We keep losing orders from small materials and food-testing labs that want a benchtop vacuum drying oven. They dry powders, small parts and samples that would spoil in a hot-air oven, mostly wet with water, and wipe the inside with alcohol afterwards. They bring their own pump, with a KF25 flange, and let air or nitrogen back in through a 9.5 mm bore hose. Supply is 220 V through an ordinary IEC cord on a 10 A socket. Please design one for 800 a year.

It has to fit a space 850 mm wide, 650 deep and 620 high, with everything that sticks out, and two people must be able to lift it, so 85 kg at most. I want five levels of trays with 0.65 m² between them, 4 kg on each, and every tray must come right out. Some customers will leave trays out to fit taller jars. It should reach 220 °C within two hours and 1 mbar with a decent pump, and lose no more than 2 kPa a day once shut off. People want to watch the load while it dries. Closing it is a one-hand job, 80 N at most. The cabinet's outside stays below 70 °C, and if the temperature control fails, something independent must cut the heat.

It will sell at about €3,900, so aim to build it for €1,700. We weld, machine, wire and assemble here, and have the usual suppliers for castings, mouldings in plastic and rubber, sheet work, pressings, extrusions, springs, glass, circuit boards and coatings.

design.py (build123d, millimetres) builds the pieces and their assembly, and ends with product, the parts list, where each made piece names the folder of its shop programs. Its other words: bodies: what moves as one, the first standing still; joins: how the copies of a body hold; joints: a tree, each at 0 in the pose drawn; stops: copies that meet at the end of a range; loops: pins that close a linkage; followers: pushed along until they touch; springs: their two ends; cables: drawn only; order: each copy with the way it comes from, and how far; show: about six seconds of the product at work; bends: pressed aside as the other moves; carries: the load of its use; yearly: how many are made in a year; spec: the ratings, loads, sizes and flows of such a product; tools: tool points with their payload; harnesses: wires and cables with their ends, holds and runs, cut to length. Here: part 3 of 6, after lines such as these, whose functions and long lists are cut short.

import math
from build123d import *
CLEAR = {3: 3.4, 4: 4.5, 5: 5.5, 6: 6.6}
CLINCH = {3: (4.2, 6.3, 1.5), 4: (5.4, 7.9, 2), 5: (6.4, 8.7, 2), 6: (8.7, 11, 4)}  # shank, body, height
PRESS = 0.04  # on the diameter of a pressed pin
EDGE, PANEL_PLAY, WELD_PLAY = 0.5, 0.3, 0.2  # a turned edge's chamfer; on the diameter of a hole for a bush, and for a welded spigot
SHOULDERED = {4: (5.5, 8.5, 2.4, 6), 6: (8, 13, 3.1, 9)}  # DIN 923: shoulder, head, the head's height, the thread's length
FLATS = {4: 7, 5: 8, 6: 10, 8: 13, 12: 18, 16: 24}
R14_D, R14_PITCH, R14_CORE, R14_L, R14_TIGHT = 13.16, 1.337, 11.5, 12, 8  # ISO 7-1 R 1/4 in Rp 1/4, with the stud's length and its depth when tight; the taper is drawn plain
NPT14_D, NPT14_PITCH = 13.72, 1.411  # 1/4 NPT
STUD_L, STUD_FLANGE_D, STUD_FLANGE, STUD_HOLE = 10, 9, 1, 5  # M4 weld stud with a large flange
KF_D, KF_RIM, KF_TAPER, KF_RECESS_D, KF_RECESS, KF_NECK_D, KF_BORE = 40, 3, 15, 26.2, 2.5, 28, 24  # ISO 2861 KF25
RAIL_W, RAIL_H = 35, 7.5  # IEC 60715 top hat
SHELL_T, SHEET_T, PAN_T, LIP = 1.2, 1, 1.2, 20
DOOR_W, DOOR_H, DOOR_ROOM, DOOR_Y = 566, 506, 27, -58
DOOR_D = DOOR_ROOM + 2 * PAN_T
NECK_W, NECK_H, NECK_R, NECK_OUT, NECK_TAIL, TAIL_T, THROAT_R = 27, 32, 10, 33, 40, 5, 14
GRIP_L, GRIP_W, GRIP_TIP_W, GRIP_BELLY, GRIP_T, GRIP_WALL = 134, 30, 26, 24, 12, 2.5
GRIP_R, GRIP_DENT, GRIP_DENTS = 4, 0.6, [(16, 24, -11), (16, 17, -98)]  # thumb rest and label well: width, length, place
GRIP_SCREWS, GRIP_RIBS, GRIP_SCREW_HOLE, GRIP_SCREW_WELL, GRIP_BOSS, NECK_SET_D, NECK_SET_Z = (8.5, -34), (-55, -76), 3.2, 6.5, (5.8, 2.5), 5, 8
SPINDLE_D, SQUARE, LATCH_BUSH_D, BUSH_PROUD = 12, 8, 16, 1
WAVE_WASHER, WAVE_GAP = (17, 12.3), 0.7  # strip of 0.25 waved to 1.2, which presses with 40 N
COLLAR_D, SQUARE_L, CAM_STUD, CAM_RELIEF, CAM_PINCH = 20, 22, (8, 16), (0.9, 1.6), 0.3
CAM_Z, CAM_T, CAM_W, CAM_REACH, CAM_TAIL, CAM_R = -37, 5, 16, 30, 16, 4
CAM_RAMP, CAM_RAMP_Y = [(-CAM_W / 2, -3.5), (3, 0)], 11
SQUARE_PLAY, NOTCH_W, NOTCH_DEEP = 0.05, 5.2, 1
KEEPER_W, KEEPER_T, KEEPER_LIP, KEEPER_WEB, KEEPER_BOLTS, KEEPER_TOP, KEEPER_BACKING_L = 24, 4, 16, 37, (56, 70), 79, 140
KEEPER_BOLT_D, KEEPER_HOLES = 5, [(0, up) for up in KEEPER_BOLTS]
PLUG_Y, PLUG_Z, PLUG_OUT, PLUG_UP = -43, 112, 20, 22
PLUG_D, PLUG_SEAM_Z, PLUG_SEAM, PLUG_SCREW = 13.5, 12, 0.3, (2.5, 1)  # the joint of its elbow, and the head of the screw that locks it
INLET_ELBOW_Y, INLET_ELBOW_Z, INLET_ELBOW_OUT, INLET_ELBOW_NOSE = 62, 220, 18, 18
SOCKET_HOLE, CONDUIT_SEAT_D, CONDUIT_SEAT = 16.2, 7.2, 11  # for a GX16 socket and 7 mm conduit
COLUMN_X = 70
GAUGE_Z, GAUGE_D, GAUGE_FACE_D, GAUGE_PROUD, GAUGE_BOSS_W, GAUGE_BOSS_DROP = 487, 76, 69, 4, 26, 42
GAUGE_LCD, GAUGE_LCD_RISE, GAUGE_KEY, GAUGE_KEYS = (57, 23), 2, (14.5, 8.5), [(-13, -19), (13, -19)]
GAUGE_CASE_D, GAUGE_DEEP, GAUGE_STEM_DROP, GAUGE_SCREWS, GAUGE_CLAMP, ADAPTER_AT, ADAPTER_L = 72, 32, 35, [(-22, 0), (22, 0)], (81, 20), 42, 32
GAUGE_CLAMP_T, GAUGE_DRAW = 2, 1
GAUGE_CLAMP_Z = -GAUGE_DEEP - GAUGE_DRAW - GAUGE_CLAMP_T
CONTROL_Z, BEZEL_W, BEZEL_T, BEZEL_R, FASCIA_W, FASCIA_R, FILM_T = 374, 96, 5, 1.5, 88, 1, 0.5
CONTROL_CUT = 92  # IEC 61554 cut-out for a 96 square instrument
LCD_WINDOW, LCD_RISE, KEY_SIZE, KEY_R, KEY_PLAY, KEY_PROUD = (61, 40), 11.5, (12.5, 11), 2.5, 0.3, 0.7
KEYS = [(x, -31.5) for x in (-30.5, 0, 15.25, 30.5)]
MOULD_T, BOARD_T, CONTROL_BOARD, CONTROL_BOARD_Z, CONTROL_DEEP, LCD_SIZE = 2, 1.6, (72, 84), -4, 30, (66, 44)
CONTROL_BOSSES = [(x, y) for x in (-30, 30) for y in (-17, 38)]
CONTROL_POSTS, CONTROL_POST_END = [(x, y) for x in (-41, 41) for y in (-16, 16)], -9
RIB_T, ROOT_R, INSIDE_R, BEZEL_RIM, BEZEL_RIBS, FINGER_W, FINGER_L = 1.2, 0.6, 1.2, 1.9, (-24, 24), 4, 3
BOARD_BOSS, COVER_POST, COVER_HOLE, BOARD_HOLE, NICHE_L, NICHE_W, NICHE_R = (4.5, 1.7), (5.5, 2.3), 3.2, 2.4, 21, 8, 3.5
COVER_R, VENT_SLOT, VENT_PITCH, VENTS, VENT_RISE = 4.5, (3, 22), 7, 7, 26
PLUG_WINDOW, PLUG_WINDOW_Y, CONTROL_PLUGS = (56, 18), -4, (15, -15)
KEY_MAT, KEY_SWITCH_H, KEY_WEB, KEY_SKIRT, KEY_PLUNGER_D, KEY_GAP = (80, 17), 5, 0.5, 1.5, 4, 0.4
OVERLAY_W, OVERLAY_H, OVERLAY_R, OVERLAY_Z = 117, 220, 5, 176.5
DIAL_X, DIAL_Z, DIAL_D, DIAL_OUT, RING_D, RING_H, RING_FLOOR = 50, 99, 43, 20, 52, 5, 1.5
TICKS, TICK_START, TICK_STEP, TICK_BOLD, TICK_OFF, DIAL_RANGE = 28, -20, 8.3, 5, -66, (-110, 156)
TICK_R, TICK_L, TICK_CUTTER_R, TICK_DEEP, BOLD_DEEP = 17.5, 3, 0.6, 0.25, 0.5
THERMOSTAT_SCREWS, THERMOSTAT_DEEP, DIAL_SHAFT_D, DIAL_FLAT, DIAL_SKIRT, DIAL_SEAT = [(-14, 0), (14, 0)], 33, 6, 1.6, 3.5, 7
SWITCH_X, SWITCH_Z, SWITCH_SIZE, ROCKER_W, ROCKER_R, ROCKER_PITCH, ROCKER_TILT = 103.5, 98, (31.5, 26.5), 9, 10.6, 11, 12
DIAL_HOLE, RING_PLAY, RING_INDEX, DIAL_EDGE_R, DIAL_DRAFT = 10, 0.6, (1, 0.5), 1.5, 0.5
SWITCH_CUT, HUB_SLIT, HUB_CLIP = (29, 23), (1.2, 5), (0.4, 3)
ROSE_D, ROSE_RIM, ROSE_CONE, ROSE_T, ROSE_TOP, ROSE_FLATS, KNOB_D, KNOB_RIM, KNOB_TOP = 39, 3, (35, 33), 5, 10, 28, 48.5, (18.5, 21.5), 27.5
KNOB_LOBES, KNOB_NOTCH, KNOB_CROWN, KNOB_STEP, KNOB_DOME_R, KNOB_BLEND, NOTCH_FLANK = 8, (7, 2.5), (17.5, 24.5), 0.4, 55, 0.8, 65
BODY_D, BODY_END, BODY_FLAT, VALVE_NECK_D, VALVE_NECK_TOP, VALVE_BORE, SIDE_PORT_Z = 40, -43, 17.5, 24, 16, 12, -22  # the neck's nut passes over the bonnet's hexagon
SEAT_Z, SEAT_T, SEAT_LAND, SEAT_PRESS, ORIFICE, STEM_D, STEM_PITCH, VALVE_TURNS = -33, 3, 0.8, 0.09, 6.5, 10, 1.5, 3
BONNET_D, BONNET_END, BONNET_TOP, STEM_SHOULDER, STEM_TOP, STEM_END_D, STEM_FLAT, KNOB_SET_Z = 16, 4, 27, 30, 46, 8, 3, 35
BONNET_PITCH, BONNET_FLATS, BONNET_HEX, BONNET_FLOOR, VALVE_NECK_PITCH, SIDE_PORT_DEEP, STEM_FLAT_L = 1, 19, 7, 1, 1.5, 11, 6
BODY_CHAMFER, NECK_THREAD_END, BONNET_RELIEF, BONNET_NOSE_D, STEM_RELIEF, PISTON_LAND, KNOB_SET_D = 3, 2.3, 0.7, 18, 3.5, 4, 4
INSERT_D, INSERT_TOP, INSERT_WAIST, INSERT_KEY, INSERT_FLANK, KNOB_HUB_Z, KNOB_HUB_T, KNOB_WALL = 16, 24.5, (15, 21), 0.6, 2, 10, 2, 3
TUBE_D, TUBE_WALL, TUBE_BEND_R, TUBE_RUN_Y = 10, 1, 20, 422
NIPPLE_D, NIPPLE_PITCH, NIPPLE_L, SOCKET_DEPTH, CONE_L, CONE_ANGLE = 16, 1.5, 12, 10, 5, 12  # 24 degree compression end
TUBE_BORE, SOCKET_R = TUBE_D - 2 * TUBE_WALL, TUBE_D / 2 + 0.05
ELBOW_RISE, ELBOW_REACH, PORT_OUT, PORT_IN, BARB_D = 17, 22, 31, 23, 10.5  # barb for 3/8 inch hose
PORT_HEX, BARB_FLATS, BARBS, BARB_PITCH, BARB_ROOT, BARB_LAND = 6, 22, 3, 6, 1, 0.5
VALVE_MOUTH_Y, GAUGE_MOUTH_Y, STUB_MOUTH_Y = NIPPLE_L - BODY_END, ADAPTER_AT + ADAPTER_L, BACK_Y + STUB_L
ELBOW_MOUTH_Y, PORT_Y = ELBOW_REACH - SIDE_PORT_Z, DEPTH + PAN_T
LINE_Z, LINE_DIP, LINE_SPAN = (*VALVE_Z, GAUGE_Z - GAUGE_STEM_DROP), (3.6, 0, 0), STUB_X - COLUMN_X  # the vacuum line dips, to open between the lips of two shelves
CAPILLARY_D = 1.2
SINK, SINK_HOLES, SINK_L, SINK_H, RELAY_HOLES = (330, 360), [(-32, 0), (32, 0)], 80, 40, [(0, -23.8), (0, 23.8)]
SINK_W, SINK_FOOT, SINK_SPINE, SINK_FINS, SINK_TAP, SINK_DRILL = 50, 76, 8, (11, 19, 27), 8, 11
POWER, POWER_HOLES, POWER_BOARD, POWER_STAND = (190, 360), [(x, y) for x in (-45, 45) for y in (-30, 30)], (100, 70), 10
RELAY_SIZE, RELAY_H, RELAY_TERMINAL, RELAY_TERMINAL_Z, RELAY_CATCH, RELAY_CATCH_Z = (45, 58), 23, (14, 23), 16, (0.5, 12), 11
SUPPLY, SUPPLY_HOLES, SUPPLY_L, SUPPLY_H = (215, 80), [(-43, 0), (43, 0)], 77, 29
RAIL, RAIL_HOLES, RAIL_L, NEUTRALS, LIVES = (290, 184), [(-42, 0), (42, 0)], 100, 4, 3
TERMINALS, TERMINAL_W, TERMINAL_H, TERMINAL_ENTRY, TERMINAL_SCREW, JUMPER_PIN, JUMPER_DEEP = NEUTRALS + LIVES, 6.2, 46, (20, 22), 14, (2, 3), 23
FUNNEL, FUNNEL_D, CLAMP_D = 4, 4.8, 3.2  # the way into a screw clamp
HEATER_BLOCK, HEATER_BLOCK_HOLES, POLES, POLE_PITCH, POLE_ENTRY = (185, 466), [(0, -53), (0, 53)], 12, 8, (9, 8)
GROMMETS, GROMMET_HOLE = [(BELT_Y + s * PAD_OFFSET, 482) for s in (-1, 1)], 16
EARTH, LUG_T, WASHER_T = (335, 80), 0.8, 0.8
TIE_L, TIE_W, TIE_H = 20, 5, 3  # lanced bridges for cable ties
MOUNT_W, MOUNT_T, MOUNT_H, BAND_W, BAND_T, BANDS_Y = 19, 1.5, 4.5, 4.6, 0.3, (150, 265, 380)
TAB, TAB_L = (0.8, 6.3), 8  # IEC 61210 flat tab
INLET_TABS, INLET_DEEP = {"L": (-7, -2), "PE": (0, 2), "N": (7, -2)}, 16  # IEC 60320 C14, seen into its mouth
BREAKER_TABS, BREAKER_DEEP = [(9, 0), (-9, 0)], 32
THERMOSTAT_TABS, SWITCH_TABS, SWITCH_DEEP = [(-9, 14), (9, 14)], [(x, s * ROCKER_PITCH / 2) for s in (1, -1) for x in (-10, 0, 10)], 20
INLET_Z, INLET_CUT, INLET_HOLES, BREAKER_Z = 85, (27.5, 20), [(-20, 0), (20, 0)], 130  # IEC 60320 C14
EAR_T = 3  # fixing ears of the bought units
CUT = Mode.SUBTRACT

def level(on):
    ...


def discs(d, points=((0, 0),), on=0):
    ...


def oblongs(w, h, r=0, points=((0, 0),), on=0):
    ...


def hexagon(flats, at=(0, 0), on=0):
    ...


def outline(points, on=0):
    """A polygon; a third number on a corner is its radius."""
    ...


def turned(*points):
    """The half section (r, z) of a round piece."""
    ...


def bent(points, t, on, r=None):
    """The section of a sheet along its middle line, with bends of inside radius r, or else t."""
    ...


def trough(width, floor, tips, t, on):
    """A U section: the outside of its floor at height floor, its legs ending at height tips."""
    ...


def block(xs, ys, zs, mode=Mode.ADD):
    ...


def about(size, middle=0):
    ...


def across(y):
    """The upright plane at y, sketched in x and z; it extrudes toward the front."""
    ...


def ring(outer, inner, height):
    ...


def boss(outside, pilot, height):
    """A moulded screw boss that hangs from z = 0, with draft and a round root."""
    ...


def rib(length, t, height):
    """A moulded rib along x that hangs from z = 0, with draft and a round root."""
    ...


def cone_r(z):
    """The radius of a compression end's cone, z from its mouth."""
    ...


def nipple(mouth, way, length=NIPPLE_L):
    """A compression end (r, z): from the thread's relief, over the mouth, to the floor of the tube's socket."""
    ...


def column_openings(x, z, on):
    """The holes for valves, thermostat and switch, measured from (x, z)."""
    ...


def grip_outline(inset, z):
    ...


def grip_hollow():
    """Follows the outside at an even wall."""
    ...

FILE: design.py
def make_handle_grip():
    roof = GRIP_T - GRIP_WALL
    with BuildPart() as part:
        extrude(grip_outline(0, 0), GRIP_T, taper=1)
        fillet(part.edges().group_by(Axis.Z)[-1], GRIP_R)
        for width, length, y in GRIP_DENTS:
            extrude(oblongs(width, length, 1.5, [(0, y)], GRIP_T), -GRIP_DENT, taper=20, mode=CUT)
            fillet(part.edges(Select.LAST).group_by(Axis.Z)[0], ROOT_R)
        add(grip_hollow(), mode=CUT)
        screw_boss, cross_rib = boss(*GRIP_BOSS, roof), rib(GRIP_TIP_W, 0.6 * GRIP_WALL, roof - 2)
        for feature, places in ((screw_boss, GRIP_SCREWS), (cross_rib, GRIP_RIBS)):
            with Locations(*((0, y, roof) for y in places)):
                add(feature)
        for y, width in zip(GRIP_SCREWS, (NECK_W, GRIP_W)):  # webs tie each boss to both walls
            near, far = sum(GRIP_BOSS) / 4, width / 2 - GRIP_WALL
            web = rib(far - near, 0.6 * GRIP_WALL, roof - 1)
            with Locations((0, y, roof)), GridLocations(near + far, 0, 2, 1):
                add(web)
    return part.part


def make_spindle():
    r, collar_z, seat_end = SPINDLE_D / 2 - 0.03, -DOOR_D - BUSH_PROUD - WAVE_GAP, CAM_Z - CAM_T + CAM_PINCH
    crest, tip, (deep, wide) = CAM_STUD[0] / 2, CAM_Z - CAM_STUD[1], CAM_RELIEF
    with BuildPart() as part:
        stud = [(crest - deep, CAM_Z), (crest - deep, seat_end - wide), (crest, seat_end - wide - deep), (crest, tip + deep), (crest - deep, tip), (0, tip)]
        revolve(turned((0, BUSH_PROUD), (r, BUSH_PROUD), (r, collar_z), (COLLAR_D / 2, collar_z), (COLLAR_D / 2, CAM_Z), *stud), Axis.Z)
        extrude(oblongs(SQUARE - SQUARE_PLAY, SQUARE - SQUARE_PLAY, on=BUSH_PROUD), SQUARE_L)
        extrude(oblongs(SQUARE, SQUARE, on=CAM_Z), seat_end - CAM_Z)
        block(about(SQUARE), (-SQUARE / 2, NOTCH_DEEP - SQUARE / 2), about(NOTCH_W, NECK_SET_Z), CUT)  # notch for the set screw
    return part.part


def make_spindle_bush():
    """Shut in between door pan and liner."""
    with BuildPart() as part:
        front = [(SPINDLE_D / 2, BUSH_PROUD), (LATCH_BUSH_D / 2, BUSH_PROUD), (LATCH_BUSH_D / 2, -PAN_T), (COLLAR_D / 2, -PAN_T)]
        revolve(turned(*front, *((r, -DOOR_D - z) for r, z in front[::-1])), Axis.Z)
    return part.part


def make_cam():
    """Its arm rides up behind the keeper; arm and tail meet the stop post in turn."""
    half = CAM_W / 2
    with BuildPart() as part:
        extrude(outline([(half, CAM_REACH, CAM_R), (-half, CAM_REACH, CAM_R), (-half, -CAM_TAIL, CAM_R / 2), (half, -CAM_TAIL, CAM_R / 2)]), -CAM_T)
        extrude(oblongs(SQUARE + 0.1, SQUARE + 0.1), -CAM_T, mode=CUT)
        extrude(outline([(-half, 0), *CAM_RAMP], across(CAM_REACH)), CAM_REACH - CAM_RAMP_Y, mode=CUT)
    return part.part


def make_keeper():
    m = KEEPER_T / 2
    lip = CAM_Z - DOOR_Y + m
    with BuildPart() as part:
        extrude(bent([(KEEPER_LIP, lip), (KEEPER_WEB, lip), (KEEPER_WEB, m), (KEEPER_TOP, m)], KEEPER_T, Plane.YZ), KEEPER_W / 2, both=True)
        extrude(discs(CLEAR[KEEPER_BOLT_D], KEEPER_HOLES), KEEPER_T, mode=CUT)
    return part.part


# ---------------------------------------------------------------- light plug and conduit
def make_light_socket():
    with BuildPart() as part:
        revolve(turned((0, -10), (8, -10), (8, 0), (11, 0), (11, 1.5), (8, 1.5), (8, 7), (6, 7), (6, 0), (0, 0)), Axis.Z)
        extrude(discs(2, [(-3, 0), (3, 0)], -10), -4)
    return part.part


def make_light_plug():
    with BuildPart() as part:
        revolve(turned((0, 1), (5.9, 1), (5.9, 7), (8, 7), (8, 2), (9.3, 2), (9.3, 8), (8.3, 9), (6.5, 9), (6.5, 13), (0, 13)), Axis.Z)
        with Locations((0, 0, 5.5)), PolarLocations(9.5, 30):
            Box(0.8, 0.8, 4, rotation=(0, 0, 45), mode=CUT)
        mitre = Plane((0, 0, PLUG_OUT), z_dir=(0, 1, 1))
        for start, keep in ((discs(PLUG_D, on=11), Keep.BOTTOM), (discs(PLUG_D, [(0, PLUG_OUT)], across(13)), Keep.TOP)):
            add(extrude(start, 25, mode=Mode.PRIVATE).split(mitre, keep))
        revolve(oblongs(2 * PLUG_SEAM, PLUG_SEAM, 0, [(PLUG_D / 2, PLUG_SEAM_Z)], Plane.XZ), Axis.Z, mode=CUT)
        extrude(discs(PLUG_SCREW[0], [(0, PLUG_SEAM_Z - 1)], Plane.XZ), -PLUG_D / 2 - PLUG_SCREW[1])
        extrude(discs(10, [(0, PLUG_OUT)], across(PLUG_UP)), PLUG_UP - 12)
        extrude(discs(12, [(0, PLUG_OUT)], across(PLUG_UP - 1)), 4)
        extrude(oblongs(18, 5, 1.5, [(0, PLUG_OUT)], across(PLUG_UP - 1)), 4)
        extrude(discs(3.6, [(s * 7, PLUG_UP - 3) for s in (-1, 1)], PLUG_OUT), 4.2)
        extrude(discs(CONDUIT_SEAT_D, [(0, PLUG_OUT)], across(PLUG_UP)), CONDUIT_SEAT, mode=CUT)
    return part.part


def make_conduit_elbow():
    with BuildPart() as part:
        extrude(discs(12, on=-8), 8)
        extrude(hexagon(17), 4)
        extrude(discs(14, on=4), INLET_ELBOW_OUT + 3)
        extrude(discs(12, [(0, INLET_ELBOW_OUT)], Plane.YZ), -INLET_ELBOW_NOSE)
        extrude(discs(9, on=-8), INLET_ELBOW_OUT + 12.5, mode=CUT)
        extrude(discs(CONDUIT_SEAT_D, [(0, INLET_ELBOW_OUT)], Plane.YZ), -INLET_ELBOW_NOSE, mode=CUT)
    return part.part


# ---------------------------------------------------------------- gauge
def make_gauge_case():
    stem = (0, -GAUGE_STEM_DROP)
    with BuildPart() as part:
        rim, case, face = GAUGE_D / 2, GAUGE_CASE_D / 2, GAUGE_FACE_D / 2
        revolve(turned((0, -GAUGE_DEEP), (case, -GAUGE_DEEP), (case, 0), (rim, 0), (rim, GAUGE_PROUD, 2.5), (face, GAUGE_PROUD), (face, 2), (0, 2)), Axis.Z)
        extrude(oblongs(GAUGE_BOSS_W, GAUGE_BOSS_DROP, 1, [(0, -GAUGE_BOSS_DROP / 2)], -GAUGE_DEEP), GAUGE_DEEP + 2)
        extrude(hexagon(14, stem, -GAUGE_DEEP), -6)  # lower back connection
        extrude(discs(NPT14_D, [stem], -GAUGE_DEEP), -20)
        extrude(discs(4, [stem], -GAUGE_DEEP), -20, mode=CUT)
        extrude(discs(4, GAUGE_SCREWS, -GAUGE_DEEP), 9, mode=CUT)
    return part.part


def make_gauge_face():
    with BuildPart() as part:
        extrude(discs(GAUGE_FACE_D, on=2), 1.2)
        extrude(oblongs(*GAUGE_LCD, 0, [(0, GAUGE_LCD_RISE)], 2), 1.2, mode=CUT)
        extrude(oblongs(GAUGE_KEY[0] + 1.4, GAUGE_KEY[1] + 1.4, 1.7, GAUGE_KEYS, 3.2), -0.8, mode=CUT)
        extrude(oblongs(*GAUGE_KEY, 1, GAUGE_KEYS, 2), 2)
    return part.part


def make_gauge_display():
    with BuildPart() as part:
        extrude(oblongs(*GAUGE_LCD, 0, [(0, GAUGE_LCD_RISE)], 2), 0.6)
    return part.part


def make_gauge_clamp():
    """Stands clear of the case, so that its screws draw the gauge against the front."""
    with BuildPart() as part:
        extrude(trough(GAUGE_CLAMP[0], GAUGE_CLAMP_Z, -SHELL_T, GAUGE_CLAMP_T, Plane.XZ), GAUGE_CLAMP[1] / 2, both=True)
        extrude(discs(CLEAR[4], GAUGE_SCREWS, GAUGE_CLAMP_Z), GAUGE_CLAMP_T, mode=CUT)
    return part.part

def make_gauge_adapter():
    with BuildPart() as part:
        extrude(hexagon(19), ADAPTER_L - NIPPLE_L)
        revolve(turned((0, ADAPTER_L - NIPPLE_L), *nipple(ADAPTER_L, 1), (0, ADAPTER_L - SOCKET_DEPTH)), Axis.Z)
        extrude(discs(NPT14_D), 13, mode=CUT)
        extrude(discs(TUBE_BORE), ADAPTER_L, mode=CUT)
    return part.part


# ---------------------------------------------------------------- controller
BEZEL_INSIDE = BEZEL_T - FILM_T - MOULD_T
NICHES = [(math.copysign(BEZEL_W / 2, x), y) for x, y in CONTROL_POSTS]


def key_outlines(grow, on=0):
    return oblongs(KEY_SIZE[0] + 2 * grow, KEY_SIZE[1] + 2 * grow, KEY_R + grow, KEYS, on)


def bezel_hollow():
    """Follows the rim and the fascia's well at an even wall."""
    with BuildPart() as part:
        extrude(oblongs(BEZEL_W - 2 * BEZEL_RIM, BEZEL_W - 2 * BEZEL_RIM, BEZEL_RIM / 2), BEZEL_T - MOULD_T, taper=1)
        fillet(part.edges().group_by(Axis.Z)[-1], ROOT_R)
        extrude(oblongs(FASCIA_W - 1, FASCIA_W - 1, FASCIA_R, on=BEZEL_INSIDE), FILM_T, taper=-70, mode=CUT)
    return part.part


def fascia_well():
    """Flat under the fascia, and coved round it."""
    with BuildPart() as part:
        extrude(oblongs(FASCIA_W + 2 * INSIDE_R, FASCIA_W + 2 * INSIDE_R, FASCIA_R + INSIDE_R, on=BEZEL_T - FILM_T), MOULD_T)
        fillet(part.edges().group_by(Axis.Z)[0], INSIDE_R)
    return part.part


def bezel_finger():
    """A rib inside the rim that reaches on through the panel's cut-out, and centres the bezel in it."""
    edge, root = CONTROL_CUT / 2 - 0.2, BEZEL_T - MOULD_T
    section = [(edge - FINGER_W - 1, BEZEL_T), (edge - FINGER_W, -FINGER_L), (edge - 0.3, -FINGER_L), (edge, 0), (edge + 1, 0), (edge + 1, BEZEL_T)]
    blade = rib(BEZEL_W, MOULD_T / 2, root + FINGER_L)
    with BuildPart() as part:
        with Locations((0, 0, root)):
            add(blade)
        extrude(outline(section, Plane.XZ), FINGER_W, both=True, mode=Mode.INTERSECT)
    return part.part


def make_controller_bezel():
    finger = bezel_finger()
    with BuildPart() as part:
        extrude(oblongs(BEZEL_W, BEZEL_W, BEZEL_R), BEZEL_T, taper=1)
        fillet(part.edges().group_by(Axis.Z)[-1], INSIDE_R)
        add(bezel_hollow(), mode=CUT)
        add(fascia_well(), mode=CUT)
        extrude(oblongs(LCD_WINDOW[0] + 1, LCD_WINDOW[1] + 1, 1, [(0, LCD_RISE)]), BEZEL_T, mode=CUT)
        extrude(key_outlines(KEY_PLAY), BEZEL_T, mode=CUT)
        with PolarLocations(0, 4), Locations(*((0, y) for y in BEZEL_RIBS)):
            add(finger)
        for size, points, end in ((BOARD_BOSS, CONTROL_BOSSES, CONTROL_BOARD_Z), (COVER_POST, CONTROL_POSTS, CONTROL_POST_END)):
            screw_boss = boss(*size, BEZEL_INSIDE - end)
            with Locations(*((x, y, BEZEL_INSIDE) for x, y in points)):
                add(screw_boss)
    return part.part


def make_controller_fascia():
    with BuildPart() as part:
        extrude(oblongs(FASCIA_W, FASCIA_W, FASCIA_R), FILM_T)
        extrude(oblongs(*LCD_WINDOW, 1.5, [(0, LCD_RISE)]), FILM_T, mode=CUT)
        extrude(key_outlines(KEY_PLAY), FILM_T, mode=CUT)
    return part.part


def make_key_mat():
    """Four keys, each on a thin web with a plunger over its switch."""
    web = BEZEL_INSIDE - KEY_WEB
    with BuildPart() as part:
        extrude(oblongs(*KEY_MAT, 2, [(0, KEYS[0][1])], CONTROL_BOARD_Z), BEZEL_INSIDE - CONTROL_BOARD_Z)
        extrude(key_outlines(0, BEZEL_INSIDE), MOULD_T + FILM_T + KEY_PROUD)
        fillet(part.edges().group_by(Axis.Z)[-1], 0.5)
        extrude(key_outlines(KEY_SKIRT, CONTROL_BOARD_Z), web - CONTROL_BOARD_Z, mode=CUT)
        extrude(discs(KEY_PLUNGER_D, KEYS, web), CONTROL_BOARD_Z + KEY_SWITCH_H + KEY_GAP - web)
    return part.part


def make_display():
    with BuildPart() as part:
        extrude(oblongs(*LCD_SIZE, 0, [(0, LCD_RISE)], CONTROL_BOARD_Z), BEZEL_INSIDE - CONTROL_BOARD_Z)
        extrude(oblongs(LCD_WINDOW[0] + 0.4, LCD_WINDOW[1] + 0.4, 1, [(0, LCD_RISE)], BEZEL_INSIDE), MOULD_T - 0.2)
    return part.part


def make_control_board():
    with BuildPart() as part:
        extrude(oblongs(*CONTROL_BOARD, 1), BOARD_T)
        extrude(discs(BOARD_HOLE, CONTROL_BOSSES), BOARD_T, mode=CUT)
    return part.part


def cover_form(inset):
    """The cover's outside with its four screw niches, or, set in by a wall, its hollow."""
    wide, floor = CONTROL_CUT + 1 + 2 * (MOULD_T - inset), MOULD_T - CONTROL_POST_END - SHELL_T - inset
    with BuildPart() as niches:
        extrude(oblongs(NICHE_L + 2 * inset, NICHE_W + 2 * inset, NICHE_R + inset, NICHES, floor), CONTROL_DEEP, taper=-1.5)
        fillet(niches.edges().group_by(Axis.Z)[0], INSIDE_R + inset / 2)
    with BuildPart() as part:
        extrude(oblongs(wide, wide, COVER_R - inset), CONTROL_DEEP - SHELL_T - inset, taper=1.5)
        add(niches.part, mode=CUT)
        fillet(part.edges(Select.NEW) + part.edges().group_by(Axis.Z)[-1], INSIDE_R if inset else 2 * INSIDE_R)
    return part.part


def make_controller_cover():
    """Screwed to the bezel's posts, it clamps the cabinet's front between them."""
    deep = CONTROL_DEEP - SHELL_T
    with BuildPart() as part:
        add(cover_form(0))
        add(cover_form(MOULD_T), mode=CUT)
        extrude(discs(COVER_HOLE, CONTROL_POSTS), deep, mode=CUT)
        extrude(oblongs(*PLUG_WINDOW, 2, [(0, PLUG_WINDOW_Y)], deep), -MOULD_T, mode=CUT)
        with BuildSketch(Plane.XY.offset(deep)):
            with Locations((0, VENT_RISE)), GridLocations(VENT_PITCH, 0, VENTS, 1):
                SlotOverall(*VENT_SLOT[::-1], rotation=90)
        extrude(amount=-MOULD_T, mode=CUT)
    return part.part


# ---------------------------------------------------------------- overlay, limit thermostat and switch
def make_overlay():
    with BuildPart() as part:
        extrude(oblongs(OVERLAY_W, OVERLAY_H, OVERLAY_R), FILM_T)
        for opening in column_openings(COLUMN_X, OVERLAY_Z, 0):
            extrude(opening, FILM_T, mode=CUT)
        extrude(oblongs(SWITCH_CUT[0] + 1.4, SWITCH_CUT[1], 0, [(SWITCH_X - COLUMN_X, SWITCH_Z - OVERLAY_Z)]), FILM_T, mode=CUT)
    return part.part


def make_thermostat_body():
    with BuildPart() as part:
        extrude(oblongs(38, 44, 3, on=-SHELL_T), SHELL_T - THERMOSTAT_DEEP)
        extrude(discs(4, THERMOSTAT_SCREWS), -9, mode=CUT)
        extrude(discs(DIAL_SHAFT_D + 0.1), -12, mode=CUT)
        extrude(oblongs(*TAB, 0, THERMOSTAT_TABS, -THERMOSTAT_DEEP), -TAB_L)
    return part.part


def dial_shaft_end(z, play=0):
    return discs(DIAL_SHAFT_D + play, on=z) - oblongs(DIAL_SHAFT_D, 2, 0, [(0, DIAL_FLAT + 1)], z)


def make_thermostat_shaft():
    with BuildPart() as part:
        extrude(discs(DIAL_SHAFT_D, on=-12), 17)
        extrude(dial_shaft_end(5), DIAL_OUT - MOULD_T - 5)
    return part.part


def make_dial_ring():
    rim, bore, hole, (wide, deep) = RING_D / 2, DIAL_D / 2 + RING_PLAY, DIAL_HOLE / 2, RING_INDEX
    with BuildPart() as part:
        revolve(turned((hole, 0), (rim, 0), (rim - DIAL_DRAFT, RING_H, DIAL_EDGE_R), (bore + 0.1, RING_H), (bore, RING_FLOOR, RING_FLOOR / 2), (hole, RING_FLOOR)), Axis.Z)
        extrude(discs(CLEAR[4], THERMOSTAT_SCREWS), RING_FLOOR, mode=CUT)
        block(about(wide), (bore, rim), (RING_H - deep, RING_H), CUT)
    return part.part


def dial_hub(out, z):
    with BuildSketch(level(z)) as sketch:
        add(dial_shaft_end(0))
        offset(amount=RIB_T + out)
    return sketch.sketch


def make_dial_clip():
    """Squeezes the dial's slit hub on the shaft."""
    (t, high), mouth = HUB_CLIP, DIAL_OUT - MOULD_T - DIAL_SEAT
    with BuildPart() as part:
        extrude(dial_hub(t / 2, mouth), high)
        extrude(dial_hub(-t / 2, mouth), high, mode=CUT)
        block(about(t), (-DIAL_SHAFT_D, 0), (mouth, mouth + high), CUT)
    return part.part


def tick(deep):
    """A round-bottomed groove along x: the deeper, the bolder."""
    with BuildPart() as part:
        with Locations((0, 0, TICK_CUTTER_R - deep)):
            Cylinder(TICK_CUTTER_R, TICK_L + TICK_CUTTER_R, rotation=(0, 90, 0))
        fillet(part.edges().filter_by(GeomType.CIRCLE), TICK_CUTTER_R - 0.1)
    return part.part


def make_dial():
    r, low, roof, fine, bold = DIAL_D / 2, DIAL_SKIRT, DIAL_OUT - MOULD_T, tick(TICK_DEEP), tick(BOLD_DEEP)
    with BuildPart() as part:
        revolve(turned((0, DIAL_OUT), (r - DIAL_DRAFT, DIAL_OUT, DIAL_EDGE_R), (r, low), (r - MOULD_T, low), (r - MOULD_T - DIAL_DRAFT, roof, ROOT_R), (0, roof)), Axis.Z)
        extrude(dial_hub(0, roof), -DIAL_SEAT, taper=0.6)
        fillet(part.edges(Select.LAST).group_by(Axis.Z)[-1], ROOT_R)
        extrude(dial_shaft_end(roof - DIAL_SEAT, PRESS / 2), DIAL_SEAT, taper=0.55, mode=CUT)
        extrude(oblongs(2 * DIAL_SHAFT_D, HUB_SLIT[0], on=roof - DIAL_SEAT), HUB_SLIT[1], taper=1, mode=CUT)
        for angle, groove in [(TICK_OFF, bold), *((TICK_START + k * TICK_STEP, fine if k % TICK_BOLD else bold) for k in range(TICKS))]:
            with Locations((0, 0, DIAL_OUT)), PolarLocations(TICK_R, 1, angle):
                add(groove, mode=CUT)
    return part.part


def make_switch_body():
    wells, half, behind = [(0, s * ROCKER_PITCH / 2) for s in (1, -1)], SWITCH_CUT[0] / 2 - 0.1, -FILM_T - SHELL_T
    with BuildPart() as part:
        extrude(oblongs(*SWITCH_SIZE, 1), 2)
        chamfer(part.edges().group_by(Axis.Z)[-1], 0.6)
        extrude(oblongs(2 * half, SWITCH_CUT[1] - 0.2), -SWITCH_DEEP)
        extrude(oblongs(2 * ROCKER_R + 0.6, ROCKER_W + 0.4, 0, wells, 2), -10, mode=CUT)
        extrude(discs(2.1, on=Plane.XZ), 11, both=True, mode=CUT)
        for s in (-1, 1):  # snap arms
            extrude(outline([(s * half, behind), (s * (half + 0.6), behind), (s * half, behind - 5)], Plane.XZ), 4, both=True)
            block((s * (half - 1), s * (half - 2)), about(SWITCH_CUT[1]), (-0.5, -16), CUT)
        extrude(oblongs(*TAB, 0, SWITCH_TABS, -SWITCH_DEEP), -TAB_L)
    return part.part


def make_rocker():
    with BuildPart() as part:
        extrude(discs(2 * ROCKER_R, on=Plane.XZ), ROCKER_W / 2, both=True)
        extrude(outline([(-11, -3), (11, -3), (11, 5), (0, 3.6, 30), (-11, 5)], Plane.XZ), ROCKER_W, both=True, mode=Mode.INTERSECT)
        extrude(discs(2, on=Plane.XZ), ROCKER_W / 2 + 0.6, both=True)
    return part.part


# ---------------------------------------------------------------- valves, tubes and ports
def valve_body_section():
    mouth, r, neck, bore = BODY_END - NIPPLE_L, BODY_D / 2, VALVE_NECK_D / 2, VALVE_BORE / 2
    core, thread_end = (BONNET_D - BONNET_PITCH) / 2, BONNET_FLOOR + 1.5 * BONNET_PITCH
    outside = [(neck - 1, VALVE_NECK_TOP), (neck, VALVE_NECK_TOP - 1), (neck, NECK_THREAD_END), (neck - 1, NECK_THREAD_END - 1), (neck - 1, -SHELL_T),
               (r, -SHELL_T), (r, BODY_END + BODY_CHAMFER), (r - BODY_CHAMFER, BODY_END)]
    inside = [(ORIFICE / 2, mouth + SOCKET_DEPTH), (ORIFICE / 2, SEAT_Z - SEAT_T), (bore, SEAT_Z - SEAT_T), (bore, BONNET_FLOOR - 2), (bore + 0.7, BONNET_FLOOR),
              (core, BONNET_FLOOR), (core, thread_end), (BONNET_D / 2, thread_end), (BONNET_D / 2, VALVE_NECK_TOP)]
    return turned(*outside, *nipple(mouth, -1), *inside)


def make_valve_body():
    """Angle pattern: the chamber's line enters under the seat, the other at the side."""
    with BuildPart() as part:
        revolve(valve_body_section(), Axis.Z)
        block(about(BODY_D), (BODY_FLAT, BODY_D), (BODY_END, 0), CUT)
        extrude(discs(R14_D, [(0, SIDE_PORT_Z)], across(BODY_FLAT)), SIDE_PORT_DEEP, mode=CUT)
        extrude(discs(R14_CORE, [(0, SIDE_PORT_Z)], across(BODY_FLAT)), BODY_FLAT, mode=CUT)
    return part.part


def make_valve_seat():
    r, bore = (VALVE_BORE + SEAT_PRESS) / 2, ORIFICE / 2
    with BuildPart() as part:
        revolve(turned((bore, -SEAT_T), (r - 0.4, -SEAT_T), (r, 0.7 - SEAT_T), (r, 0), (bore + SEAT_LAND, 0), (bore, -SEAT_LAND)), Axis.Z)
    return part.part


PISTON_TOP, INSERT_BORE = BONNET_END - VALVE_TURNS * STEM_PITCH, STEM_TOP - STEM_SHOULDER + 1
STEM_RING_Z, STEM_GROOVE_W, STEM_GROOVE_D = PISTON_TOP - 9.5, 2.7, 9


def make_valve_stem():
    """Cone, sealing piston, thread and a flatted end; the piston meets the bonnet when full open."""
    piston, end, thread, low = VALVE_BORE / 2 - 0.04, STEM_END_D / 2 - 0.02, STEM_D / 2, STEM_RING_Z - PISTON_LAND
    land, root, (below, above) = ORIFICE / 2 + SEAT_LAND, STEM_GROOVE_D / 2, about(STEM_GROOVE_W, STEM_RING_Z)
    with BuildPart() as part:
        revolve(turned((0, SEAT_Z - 2), (land - 2, SEAT_Z - 2), (land + EDGE, SEAT_Z + EDGE), (land + EDGE, low), (piston - 0.5, low), (piston, low + 1),
                       (piston, below), (root, below), (root, above), (piston, above), (piston, PISTON_TOP),
                       (thread - 1, PISTON_TOP), (thread - 1, PISTON_TOP + STEM_RELIEF - 1), (thread, PISTON_TOP + STEM_RELIEF), (thread, STEM_SHOULDER), (end, STEM_SHOULDER),
                       (end, STEM_TOP - EDGE), (end - EDGE, STEM_TOP), (0, STEM_TOP)), Axis.Z)
        block(about(STEM_D), (-STEM_D, -STEM_FLAT), about(STEM_FLAT_L, KNOB_SET_Z), CUT)
    return part.part


def make_valve_bonnet():
    r, root, nose, thread_end = BONNET_D / 2, BONNET_D / 2 - BONNET_RELIEF, BONNET_NOSE_D / 2, VALVE_NECK_TOP - 2 * BONNET_PITCH
    with BuildPart() as part:
        threaded = [(0, BONNET_END), (root, BONNET_END), (r, BONNET_END + BONNET_RELIEF), (r, thread_end), (root, thread_end), (root, VALVE_NECK_TOP)]
        revolve(turned(*threaded, (nose, VALVE_NECK_TOP), (nose, BONNET_TOP - 2 * EDGE), (nose - 2 * EDGE, BONNET_TOP), (0, BONNET_TOP)), Axis.Z)
        extrude(hexagon(BONNET_FLATS, on=VALVE_NECK_TOP), BONNET_HEX)
        extrude(discs(STEM_D), BONNET_TOP, mode=CUT)
    return part.part


def make_valve_nut():
    r, bore = ROSE_D / 2, VALVE_NECK_D / 2
    with BuildPart() as part:
        revolve(turned((0, FILM_T), (r, FILM_T), (r, ROSE_RIM, 2 * EDGE), (ROSE_CONE[0] / 2, ROSE_RIM), (ROSE_CONE[1] / 2, ROSE_T), (0, ROSE_T)), Axis.Z)
        extrude(hexagon(ROSE_FLATS, on=ROSE_T), ROSE_TOP - ROSE_T)
        extrude(discs(2 * bore), ROSE_TOP, mode=CUT)
    return part.part


def insert_section():
    r, (low, high) = INSERT_D / 2, INSERT_WAIST
    waist = [(r, low), (r - INSERT_KEY, low + INSERT_FLANK), (r - INSERT_KEY, high - INSERT_FLANK), (r, high)]
    return turned((0, 0), (r - EDGE, 0), (r, EDGE), *waist, (r, INSERT_TOP, KNOB_BLEND), (0, INSERT_TOP))


def make_knob_insert():
    """Knurled and waisted where the knob is moulded over it."""
    with BuildPart() as part:
        revolve(insert_section(), Axis.Z)
        extrude(discs(STEM_END_D), INSERT_BORE, mode=CUT)
        extrude(discs(KNOB_SET_D, [(0, KNOB_SET_Z - STEM_SHOULDER)], Plane.XZ), INSERT_D, mode=CUT)
    return part.part


KNOB_UNDERSIDE = [(INSERT_D / 2 + KNOB_HUB_T, INSERT_TOP - 0.7), (KNOB_CROWN[0], KNOB_CROWN[1] - KNOB_WALL), (KNOB_D / 2 - 0.5, KNOB_RIM[0])]


def make_valve_knob():
    r, hub, (low, high), (wide, deep) = KNOB_D / 2, INSERT_D / 2 + KNOB_HUB_T, KNOB_RIM, KNOB_NOTCH
    step = (KNOB_CROWN[0] + KNOB_STEP, KNOB_CROWN[1] - KNOB_STEP)
    with BuildPart() as part:
        with BuildSketch(Plane.XZ) as section:
            with BuildLine():
                Polyline((0, KNOB_TOP), (0, KNOB_HUB_Z), (hub - 0.2, KNOB_HUB_Z), *KNOB_UNDERSIDE, (r, low), (r - 0.2, high), step, KNOB_CROWN)
                RadiusArc((0, KNOB_TOP), KNOB_CROWN, KNOB_DOME_R)
            make_face()
            fillet([section.vertices().sort_by_distance((*corner, 0))[0] for corner in (*KNOB_UNDERSIDE[:2], (r, high), step)], KNOB_BLEND)
        revolve(axis=Axis.Z)
        with BuildSketch(Plane.XY.offset(low)) as notches:
            with PolarLocations(r, KNOB_LOBES):
                Trapezoid(wide + 2 * deep, 2 * deep, NOTCH_FLANK, rotation=90)
            fillet(notches.vertices(), KNOB_BLEND)
        extrude(amount=KNOB_TOP - low, taper=-1, mode=CUT)
        revolve(insert_section(), Axis.Z, mode=CUT)
    return part.part


def make_elbow():
    """Its compression end points along z; the taper stud points to -y, and seals in its thread wherever the last turn aims it."""
    with BuildPart() as part:
        block(about(16), (R14_L - R14_TIGHT - ELBOW_RISE, 8), (-8, ELBOW_REACH - NIPPLE_L))
        fillet(part.edges().filter_by(Axis.X).group_by(Axis.Y)[-1].sort_by(Axis.Z)[0], 6)
        revolve(turned((0, ELBOW_REACH - NIPPLE_L), *nipple(ELBOW_REACH, 1), (0, ELBOW_REACH - SOCKET_DEPTH)), Axis.Z)
        extrude(discs(R14_D, on=across(-8)), ELBOW_RISE + R14_TIGHT - 8)
        extrude(discs(7, on=Plane.XZ), ELBOW_RISE + R14_TIGHT, mode=CUT)
        extrude(discs(TUBE_BORE, on=-4), ELBOW_REACH, mode=CUT)
    return part.part


def make_ferrule():
    with BuildPart() as part:
        revolve(turned((TUBE_D / 2, -3.5), (cone_r(-3.5), -3.5), (cone_r(2), 2), (cone_r(2), 4), (TUBE_D / 2, 4)), Axis.Z)
    return part.part


def make_tube_nut():
    with BuildPart() as part:
        with Locations((0, 0, -8)):
            add(nut(TUBE_D + 0.2, 15, 19))
        extrude(discs(NIPPLE_D, on=-8), 12, mode=CUT)
    return part.part


def return_tube(mouth_y):
    """From a fitting behind the control column, round the partition, to its stub on the chamber."""
    start = mouth_y - SOCKET_DEPTH
    with BuildPart() as part:
        with BuildLine() as path:
            FilletPolyline((0, start), (0, TUBE_RUN_Y), (LINE_SPAN, TUBE_RUN_Y), (LINE_SPAN, STUB_MOUTH_Y - SOCKET_DEPTH), radius=TUBE_BEND_R)
        sweep(discs(TUBE_D, on=across(start)) - discs(TUBE_BORE, on=across(start)), path.wire())
    return part.part


def make_valve_tube():
    return return_tube(VALVE_MOUTH_Y)


def make_gauge_tube():
    return return_tube(GAUGE_MOUTH_Y)


def make_port_tube():
    return ring(TUBE_D, TUBE_BORE, PORT_Y - PORT_IN - ELBOW_MOUTH_Y + 2 * SOCKET_DEPTH)


def bulkhead(outside, flats):
    """A port through the rear panel: compression end inside, hexagon on the panel, then its own outer end."""
    with BuildPart() as part:
        inner_end = nipple(-PORT_IN, -1, PORT_IN)
        revolve(turned(*inner_end, (TUBE_BORE / 2, SOCKET_DEPTH - PORT_IN), *outside, (flats / 2 - 1, PORT_HEX), (flats / 2 - 1, 0)), Axis.Z)
        extrude(hexagon(flats) - discs(flats - 4), PORT_HEX)
    return part.part


def make_pump_port():
    rim, neck, recess = KF_D / 2, KF_NECK_D / 2, KF_RECESS_D / 2
    root = PORT_OUT - KF_RIM - (rim - neck) * math.tan(math.radians(KF_TAPER))
    return bulkhead([(TUBE_BORE / 2, 11.1), (KF_BORE / 2, 14), (KF_BORE / 2, PORT_OUT - KF_RECESS), (recess, PORT_OUT - KF_RECESS), (recess, PORT_OUT),
                     (rim, PORT_OUT), (rim, PORT_OUT - KF_RIM), (neck, root)], KF_NECK_D + 2)


def make_vent_barb():
    crest, root = BARB_D / 2, BARB_D / 2 - 0.75
    tooth = (root, 0), (root, BARB_ROOT), (crest, BARB_PITCH - BARB_LAND), (crest, BARB_PITCH)
    barbs = [(r, PORT_OUT - k * BARB_PITCH - back) for k in range(BARBS) for r, back in tooth]
    return bulkhead([(ORIFICE / 2, SOCKET_DEPTH - PORT_IN + 0.5), (ORIFICE / 2, PORT_OUT), *barbs, (root, PORT_OUT - BARBS * BARB_PITCH), (root, PORT_HEX)], BARB_FLATS)


# ---------------------------------------------------------------- electrics
def sink_section():
    """Half of the extrusion (x, z): foot, spine, tapered fins and a table for the relay."""
    fins = [corner for z in SINK_FINS for corner in ((SINK_SPINE / 2, z - 1.2), (SINK_W / 2, z - 0.7), (SINK_W / 2, z + 0.7), (SINK_SPINE / 2, z + 1.2))]
    return [(SINK_FOOT / 2, 0), (SINK_FOOT / 2, EAR_T), (SINK_SPINE / 2, EAR_T), *fins, (SINK_SPINE / 2, SINK_H - 5), (SINK_W / 2, SINK_H - 3), (SINK_W / 2, SINK_H)]


def make_heat_sink():
    half = sink_section()
    with BuildPart() as part:
        extrude(outline(half + [(-x, z) for x, z in half[::-1]], Plane.XZ), SINK_L / 2, both=True)
        extrude(discs(CLEAR[4], SINK_HOLES), EAR_T, mode=CUT)
        extrude(discs(4, RELAY_HOLES, SINK_H), -SINK_TAP, mode=CUT)
        extrude(discs(3.3, RELAY_HOLES, SINK_H), -SINK_DRILL, mode=CUT)
    return part.part


def make_relay():
    with BuildPart() as part:
        extrude(oblongs(*RELAY_SIZE, 2), RELAY_H)
        extrude(oblongs(11, 14, 3, RELAY_HOLES, EAR_T), RELAY_H, mode=CUT)
        extrude(oblongs(2 * RELAY_CATCH[0], RELAY_CATCH[1], 0, [(s * RELAY_SIZE[0] / 2, 0) for s in (-1, 1)], RELAY_CATCH_Z), -2, mode=CUT)
        extrude(discs(CLEAR[4], RELAY_HOLES), EAR_T, mode=CUT)
        terminals = [(sx * RELAY_TERMINAL[0], sy * RELAY_TERMINAL[1]) for sx in (-1, 1) for sy in (-1, 1)]
        extrude(oblongs(12, 12, 0, terminals, RELAY_TERMINAL_Z), 7, mode=CUT)
        extrude(discs(4, terminals, RELAY_TERMINAL_Z), LUG_T)
        extrude(discs(7, terminals, RELAY_TERMINAL_Z + LUG_T), 3)
    return part.part


def make_relay_cover():
    """Clips over the relay's four screws and their lugs."""
    side, (barb, wide), tip = RELAY_SIZE[0] / 2, RELAY_CATCH, RELAY_CATCH_Z - 2
    with BuildPart() as part:
        extrude(oblongs(2 * (side + RIB_T), RELAY_SIZE[1] + 16, 1, on=RELAY_H), RIB_T)
        arm = [(side + RIB_T, RELAY_H), (side, RELAY_H), (side, RELAY_CATCH_Z), (side - barb, RELAY_CATCH_Z), (side, tip), (side + RIB_T, tip)]
        for s in (-1, 1):
            extrude(outline([(s * x, z) for x, z in arm], Plane.XZ), wide / 2, both=True)
        extrude(oblongs(RIB_T, 26, 0, [(sx * (side + RIB_T / 2), sy * RELAY_TERMINAL[1]) for sx in (-1, 1) for sy in (-1, 1)], RELAY_H), tip - RELAY_H)
    return part.part


def make_power_board():
    with BuildPart() as part:
        extrude(oblongs(*POWER_BOARD, 1), BOARD_T)
        extrude(discs(3.2, POWER_HOLES), BOARD_T, mode=CUT)
    return part.part


def make_light_supply():
    with BuildPart() as part:
        extrude(oblongs(SUPPLY_L, 40, 2), SUPPLY_H)
        extrude(oblongs(95, 12, 3), EAR_T)
        extrude(discs(CLEAR[3], SUPPLY_HOLES), EAR_T, mode=CUT)
    return part.part


LINK_BARS = [(0, s * POLES * POLE_PITCH / 4) for s in (1, -1)]  # live above, neutral below


def poles(count):
    return [POLE_PITCH * (k - (count - 1) / 2) for k in range(count)]


def make_link_bar():
    """Six cross holes, with a clamp screw over each end of each."""
    side, high = POLE_ENTRY
    with BuildPart() as part:
        block(about(2 * side), about(POLES * POLE_PITCH / 2 - 3), about(6, high))
        extrude(discs(4, [(s * 5, y) for s in (-1, 1) for y in poles(POLES // 2)], high), 6)
        extrude(discs(CLAMP_D, [(y, high) for y in poles(POLES // 2)], Plane.YZ), side, both=True, mode=CUT)
    return part.part


def make_heater_block():
    (side, high), top = POLE_ENTRY, 18
    with BuildPart() as part:
        extrude(oblongs(2 * (side + FUNNEL), POLES * POLE_PITCH + 2, 1), top)
        extrude(oblongs(12, 2 * HEATER_BLOCK_HOLES[1][1] + 10, 3), EAR_T)
        extrude(discs(CLEAR[3], HEATER_BLOCK_HOLES), EAR_T, mode=CUT)
        extrude(oblongs(2 * side, POLES * POLE_PITCH / 2 - 3, 0, LINK_BARS, high), 3, both=True, mode=CUT)
        extrude(discs(5, [(s * 5, y) for s in (-1, 1) for y in poles(POLES)], high), top, mode=CUT)
        extrude(discs(FUNNEL_D, [(y, high) for y in poles(POLES)], Plane.YZ), side + FUNNEL, both=True, mode=CUT)
    return part.part


def make_rail():
    top = RAIL_H - SHEET_T / 2
    with BuildPart() as part:
        extrude(bent([(-RAIL_W / 2, top), (-13, top), (-13, SHEET_T / 2), (13, SHEET_T / 2), (13, top), (RAIL_W / 2, top)], SHEET_T, Plane.YZ), RAIL_L / 2, both=True)
        extrude(discs(CLEAR[4], RAIL_HOLES), SHEET_T, mode=CUT)
    return part.part


def rail_block(*upper):
    """A slice that clips on the top hat rail; upper is half of its outline (y, z)."""
    half = [(RAIL_W / 2, RAIL_H), (RAIL_W / 2, RAIL_H - SHEET_T), (RAIL_W / 2 - 0.7, RAIL_H - SHEET_T), (RAIL_W / 2, 4), (upper[0][0], 4), *upper]
    with BuildPart() as part:
        extrude(outline(half + [(-y, z) for y, z in half[::-1]], Plane.YZ), TERMINAL_W / 2, both=True)
    return part.part


def make_terminal():
    side, high = TERMINAL_ENTRY
    with BuildPart() as part:
        add(rail_block((side + FUNNEL, 30), (TERMINAL_SCREW + 4, TERMINAL_H)))
        block(about(TERMINAL_W - 1.6), about(2 * side), about(9, high), CUT)
        extrude(oblongs(JUMPER_PIN[0] + 0.3, JUMPER_PIN[1] + 0.3, on=high), TERMINAL_H, mode=CUT)
        extrude(discs(4.2, [(0, s * TERMINAL_SCREW) for s in (-1, 1)], high), TERMINAL_H, mode=CUT)
        extrude(discs(FUNNEL_D, [(0, high)], Plane.XZ), side + FUNNEL, both=True, mode=CUT)
    return part.part


def make_terminal_bar():
    """The current bar, with a screw clamp at each end and a socket for the jumper comb."""
    side, high = TERMINAL_ENTRY
    with BuildPart() as part:
        block(about(TERMINAL_W - 1.6), about(2 * side), about(9, high))
        extrude(discs(4, [(0, s * TERMINAL_SCREW) for s in (-1, 1)], high), 14)
        extrude(oblongs(*JUMPER_PIN, on=high), TERMINAL_H, mode=CUT)
        for s in (-1, 1):
            extrude(discs(CLAMP_D, [(0, high)], across(s * side)), s * 10, mode=CUT)
    return part.part


def make_end_clamp():
    with BuildPart() as part:
        add(rail_block((22, 25), (12, 35)))
        extrude(discs(4, on=35), -8, mode=CUT)
    return part.part


def jumper(count):
    """A comb that links neighbouring terminals."""
    with BuildPart() as part:
        extrude(oblongs(count * TERMINAL_W - 1, 4, 0.5), 4)
        extrude(oblongs(JUMPER_PIN[0] + PRESS, JUMPER_PIN[1], 0, [((k - (count - 1) / 2) * TERMINAL_W, 0) for k in range(count)]), -JUMPER_DEEP)
    return part.part


def make_grommet():
    r = GROMMET_HOLE / 2
    with BuildPart() as part:
        revolve(turned((r - 2, -4), (r - 0.5, -4), (r + 0.8, -SHEET_T), (r, -SHEET_T), (r, 0), (r + 3, 0), (r + 3, 2, 1), (r - 2, 2)), Axis.Z)
    return part.part


def make_tie_mount():
    """The lead lies along x."""
    with BuildPart() as part:
        extrude(oblongs(MOUNT_W, MOUNT_W, 1.5), MOUNT_T)
        extrude(oblongs(2 * TIE_W, TIE_W, 0.5), MOUNT_H)
        block(about(TIE_W), about(MOUNT_W), (MOUNT_T, MOUNT_H - 1), CUT)
    return part.part


def make_capillary_band():
    """A steel tie round a tube, with the capillary under it."""
    def loop(out):
        with BuildSketch() as sketch:
            Circle(TUBE_D / 2 + out)
            with Locations((0, -TUBE_D / 2)):
                SlotCenterToCenter(CAPILLARY_D, CAPILLARY_D + 0.2 + 2 * out, rotation=90)
        return sketch.sketch

    with BuildPart() as part:
        extrude(loop(BAND_T), BAND_W / 2, both=True)
        block(about(6), (TUBE_D / 2, TUBE_D / 2 + 2.5), about(BAND_W + 1))
        extrude(loop(0), BAND_W, both=True, mode=CUT)
    return part.part


def make_inlet():
    pins = INLET_TABS.values()
    with BuildPart() as part:
        extrude(outline([(25, -5, 3), (25, 5, 3), (15, 11.5, 3), (-15, 11.5, 3), (-25, 5, 3), (-25, -5, 3), (-15, -11.5, 3), (15, -11.5, 3)]), EAR_T)
        extrude(oblongs(INLET_CUT[0] - 0.4, INLET_CUT[1] - 0.4, 2), -INLET_DEEP)
        extrude(outline([(-12.2, -8.2, 2), (12.2, -8.2, 2), (12.2, 3.2), (7.2, 8.2), (-7.2, 8.2), (-12.2, 3.2)], EAR_T), -17, mode=CUT)
        extrude(oblongs(2, 4, 0, pins, -14), 14)
        extrude(oblongs(*TAB, 0, pins, -INLET_DEEP), -TAB_L)
        extrude(discs(CLEAR[3], INLET_HOLES), EAR_T, mode=CUT)
    return part.part


def make_breaker():
    with BuildPart() as part:
        extrude(oblongs(29, 15, 2, on=-PAN_T), -BREAKER_DEEP)
        extrude(discs(12, on=-PAN_T), 10)
        extrude(discs(7, on=-PAN_T), 15)
        extrude(oblongs(*TAB, 0, BREAKER_TABS, -PAN_T - BREAKER_DEEP), -TAB_L)
    return part.part


# ---------------------------------------------------------------- standard parts
def shank(d, length):
    return [(d / 2, 0), (d / 2, 0.12 * d - length), (0.38 * d, -length), (0, -length)]


def pan_screw(d, length):
    head, high = {2.2: (4.2, 1.8), 2.9: (5.5, 2.4), 3: (5.6, 2.4), 4: (8, 3.1)}[d]
    with BuildPart() as part:
        revolve(turned((0, high), (head / 2, high, high / 2), (head / 2, 0), *shank(d, length)), Axis.Z)
        for size in ((d, d / 5), (d / 5, d)):
            extrude(oblongs(*size, on=high), -high / 2, mode=CUT)
    return part.part

def button_screw(d, length):
    high = 0.55 * d
    with BuildPart() as part:
        revolve(turned((0, high), (0.55 * d, high, 0.3 * d), (0.95 * d, 0.2 * high), (0.95 * d, 0), *shank(d, length)), Axis.Z)
        extrude(hexagon(0.6 * d, on=high), -0.6 * high, mode=CUT)
    return part.part


def hex_bolt(d, length):
    with BuildPart() as part:
        extrude(hexagon(FLATS[d]), {5: 3.5, 6: 4}[d])
        revolve(turned((0, 0), *shank(d, length)), Axis.Z)
    return part.part


def shouldered_screw(d, length):
    """The shoulder's end, which seats on the work, lies at z = 0."""
    shoulder, head, high, threaded = SHOULDERED[d]
    with BuildPart() as part:
        revolve(turned((0, length + high), (head / 2, length + high, high / 4), (head / 2, length), (shoulder / 2, length), (shoulder / 2, 0), *shank(d, threaded)), Axis.Z)
        extrude(oblongs(head, d / 4, on=length + high), -high / 2, mode=CUT)
    return part.part


def set_screw(d, length):
    with BuildPart() as part:
        revolve(turned((0, 0), *shank(d, length)), Axis.Z)
        extrude(hexagon(d / 2), -2, mode=CUT)
    return part.part


def nut(d, high, flats=None):
    flats = flats or FLATS[d]
    with BuildPart() as part:
        extrude(hexagon(flats), high)
        edge = 0.06 * flats
        revolve(turned((d / 2, 0), (0.48 * flats, 0), (0.58 * flats, edge), (0.58 * flats, high - edge), (0.48 * flats, high), (d / 2, high)), Axis.Z, mode=Mode.INTERSECT)
    return part.part


def dowel(d, length):
    with BuildPart() as part:
        extrude(discs(d), length)
        chamfer(part.edges().filter_by(GeomType.CIRCLE), EDGE)
    return part.part


def lock_nut():
    with BuildPart() as part:
        add(nut(8, 6.8))
        revolve(turned((4, 6.8), (6.1, 6.8), (6.1, 8.3), (5.2, 9.2), (4, 9.2)), Axis.Z)
    return part.part


def clinch_nut(d):
    neck, body, high = CLINCH[d]
    with BuildPart() as part:
        revolve(turned((d / 2, -0.9), (neck / 2, -0.9), (neck / 2, 0), (body / 2, 0), (body / 2, high), (d / 2, high)), Axis.Z)
    return part.part


def make_weld_stud():
    with BuildPart() as part:
        revolve(turned((0, 0), (STUD_FLANGE_D / 2, 0), (STUD_FLANGE_D / 2, STUD_FLANGE), (2, STUD_FLANGE), (2, STUD_L - 0.5), (1.5, STUD_L), (0, STUD_L)), Axis.Z)
    return part.part


def make_earth_stud():
    with BuildPart() as part:
        revolve(turned((0, 0), (2, 0), (2, 15.5), (1.5, 16), (0, 16)), Axis.Z)
    return part.part


# ---------------------------------------------------------------- places
FRONT, BACK, LEFT, RIGHT, UP, DOWN = (0, -1, 0), (0, 1, 0), (-1, 0, 0), (1, 0, 0), (0, 0, 1), (0, 0, -1)
FLIP = Rot(0, 180, 0)


def facing(way, x, y, z):
    """A place whose z points that way; on upright faces its y points up."""
    return Location(Plane((x, y, z), x_dir=RIGHT if way[2] else (-way[1], way[0], 0), z_dir=way))


def spots(place, points, z=0, turn=Location()):
    return [place * Pos(x, y, z) * turn for x, y in points]


def lifted(places, z, turn=Location()):
    return [place * Pos(0, 0, z) * turn for place in places]
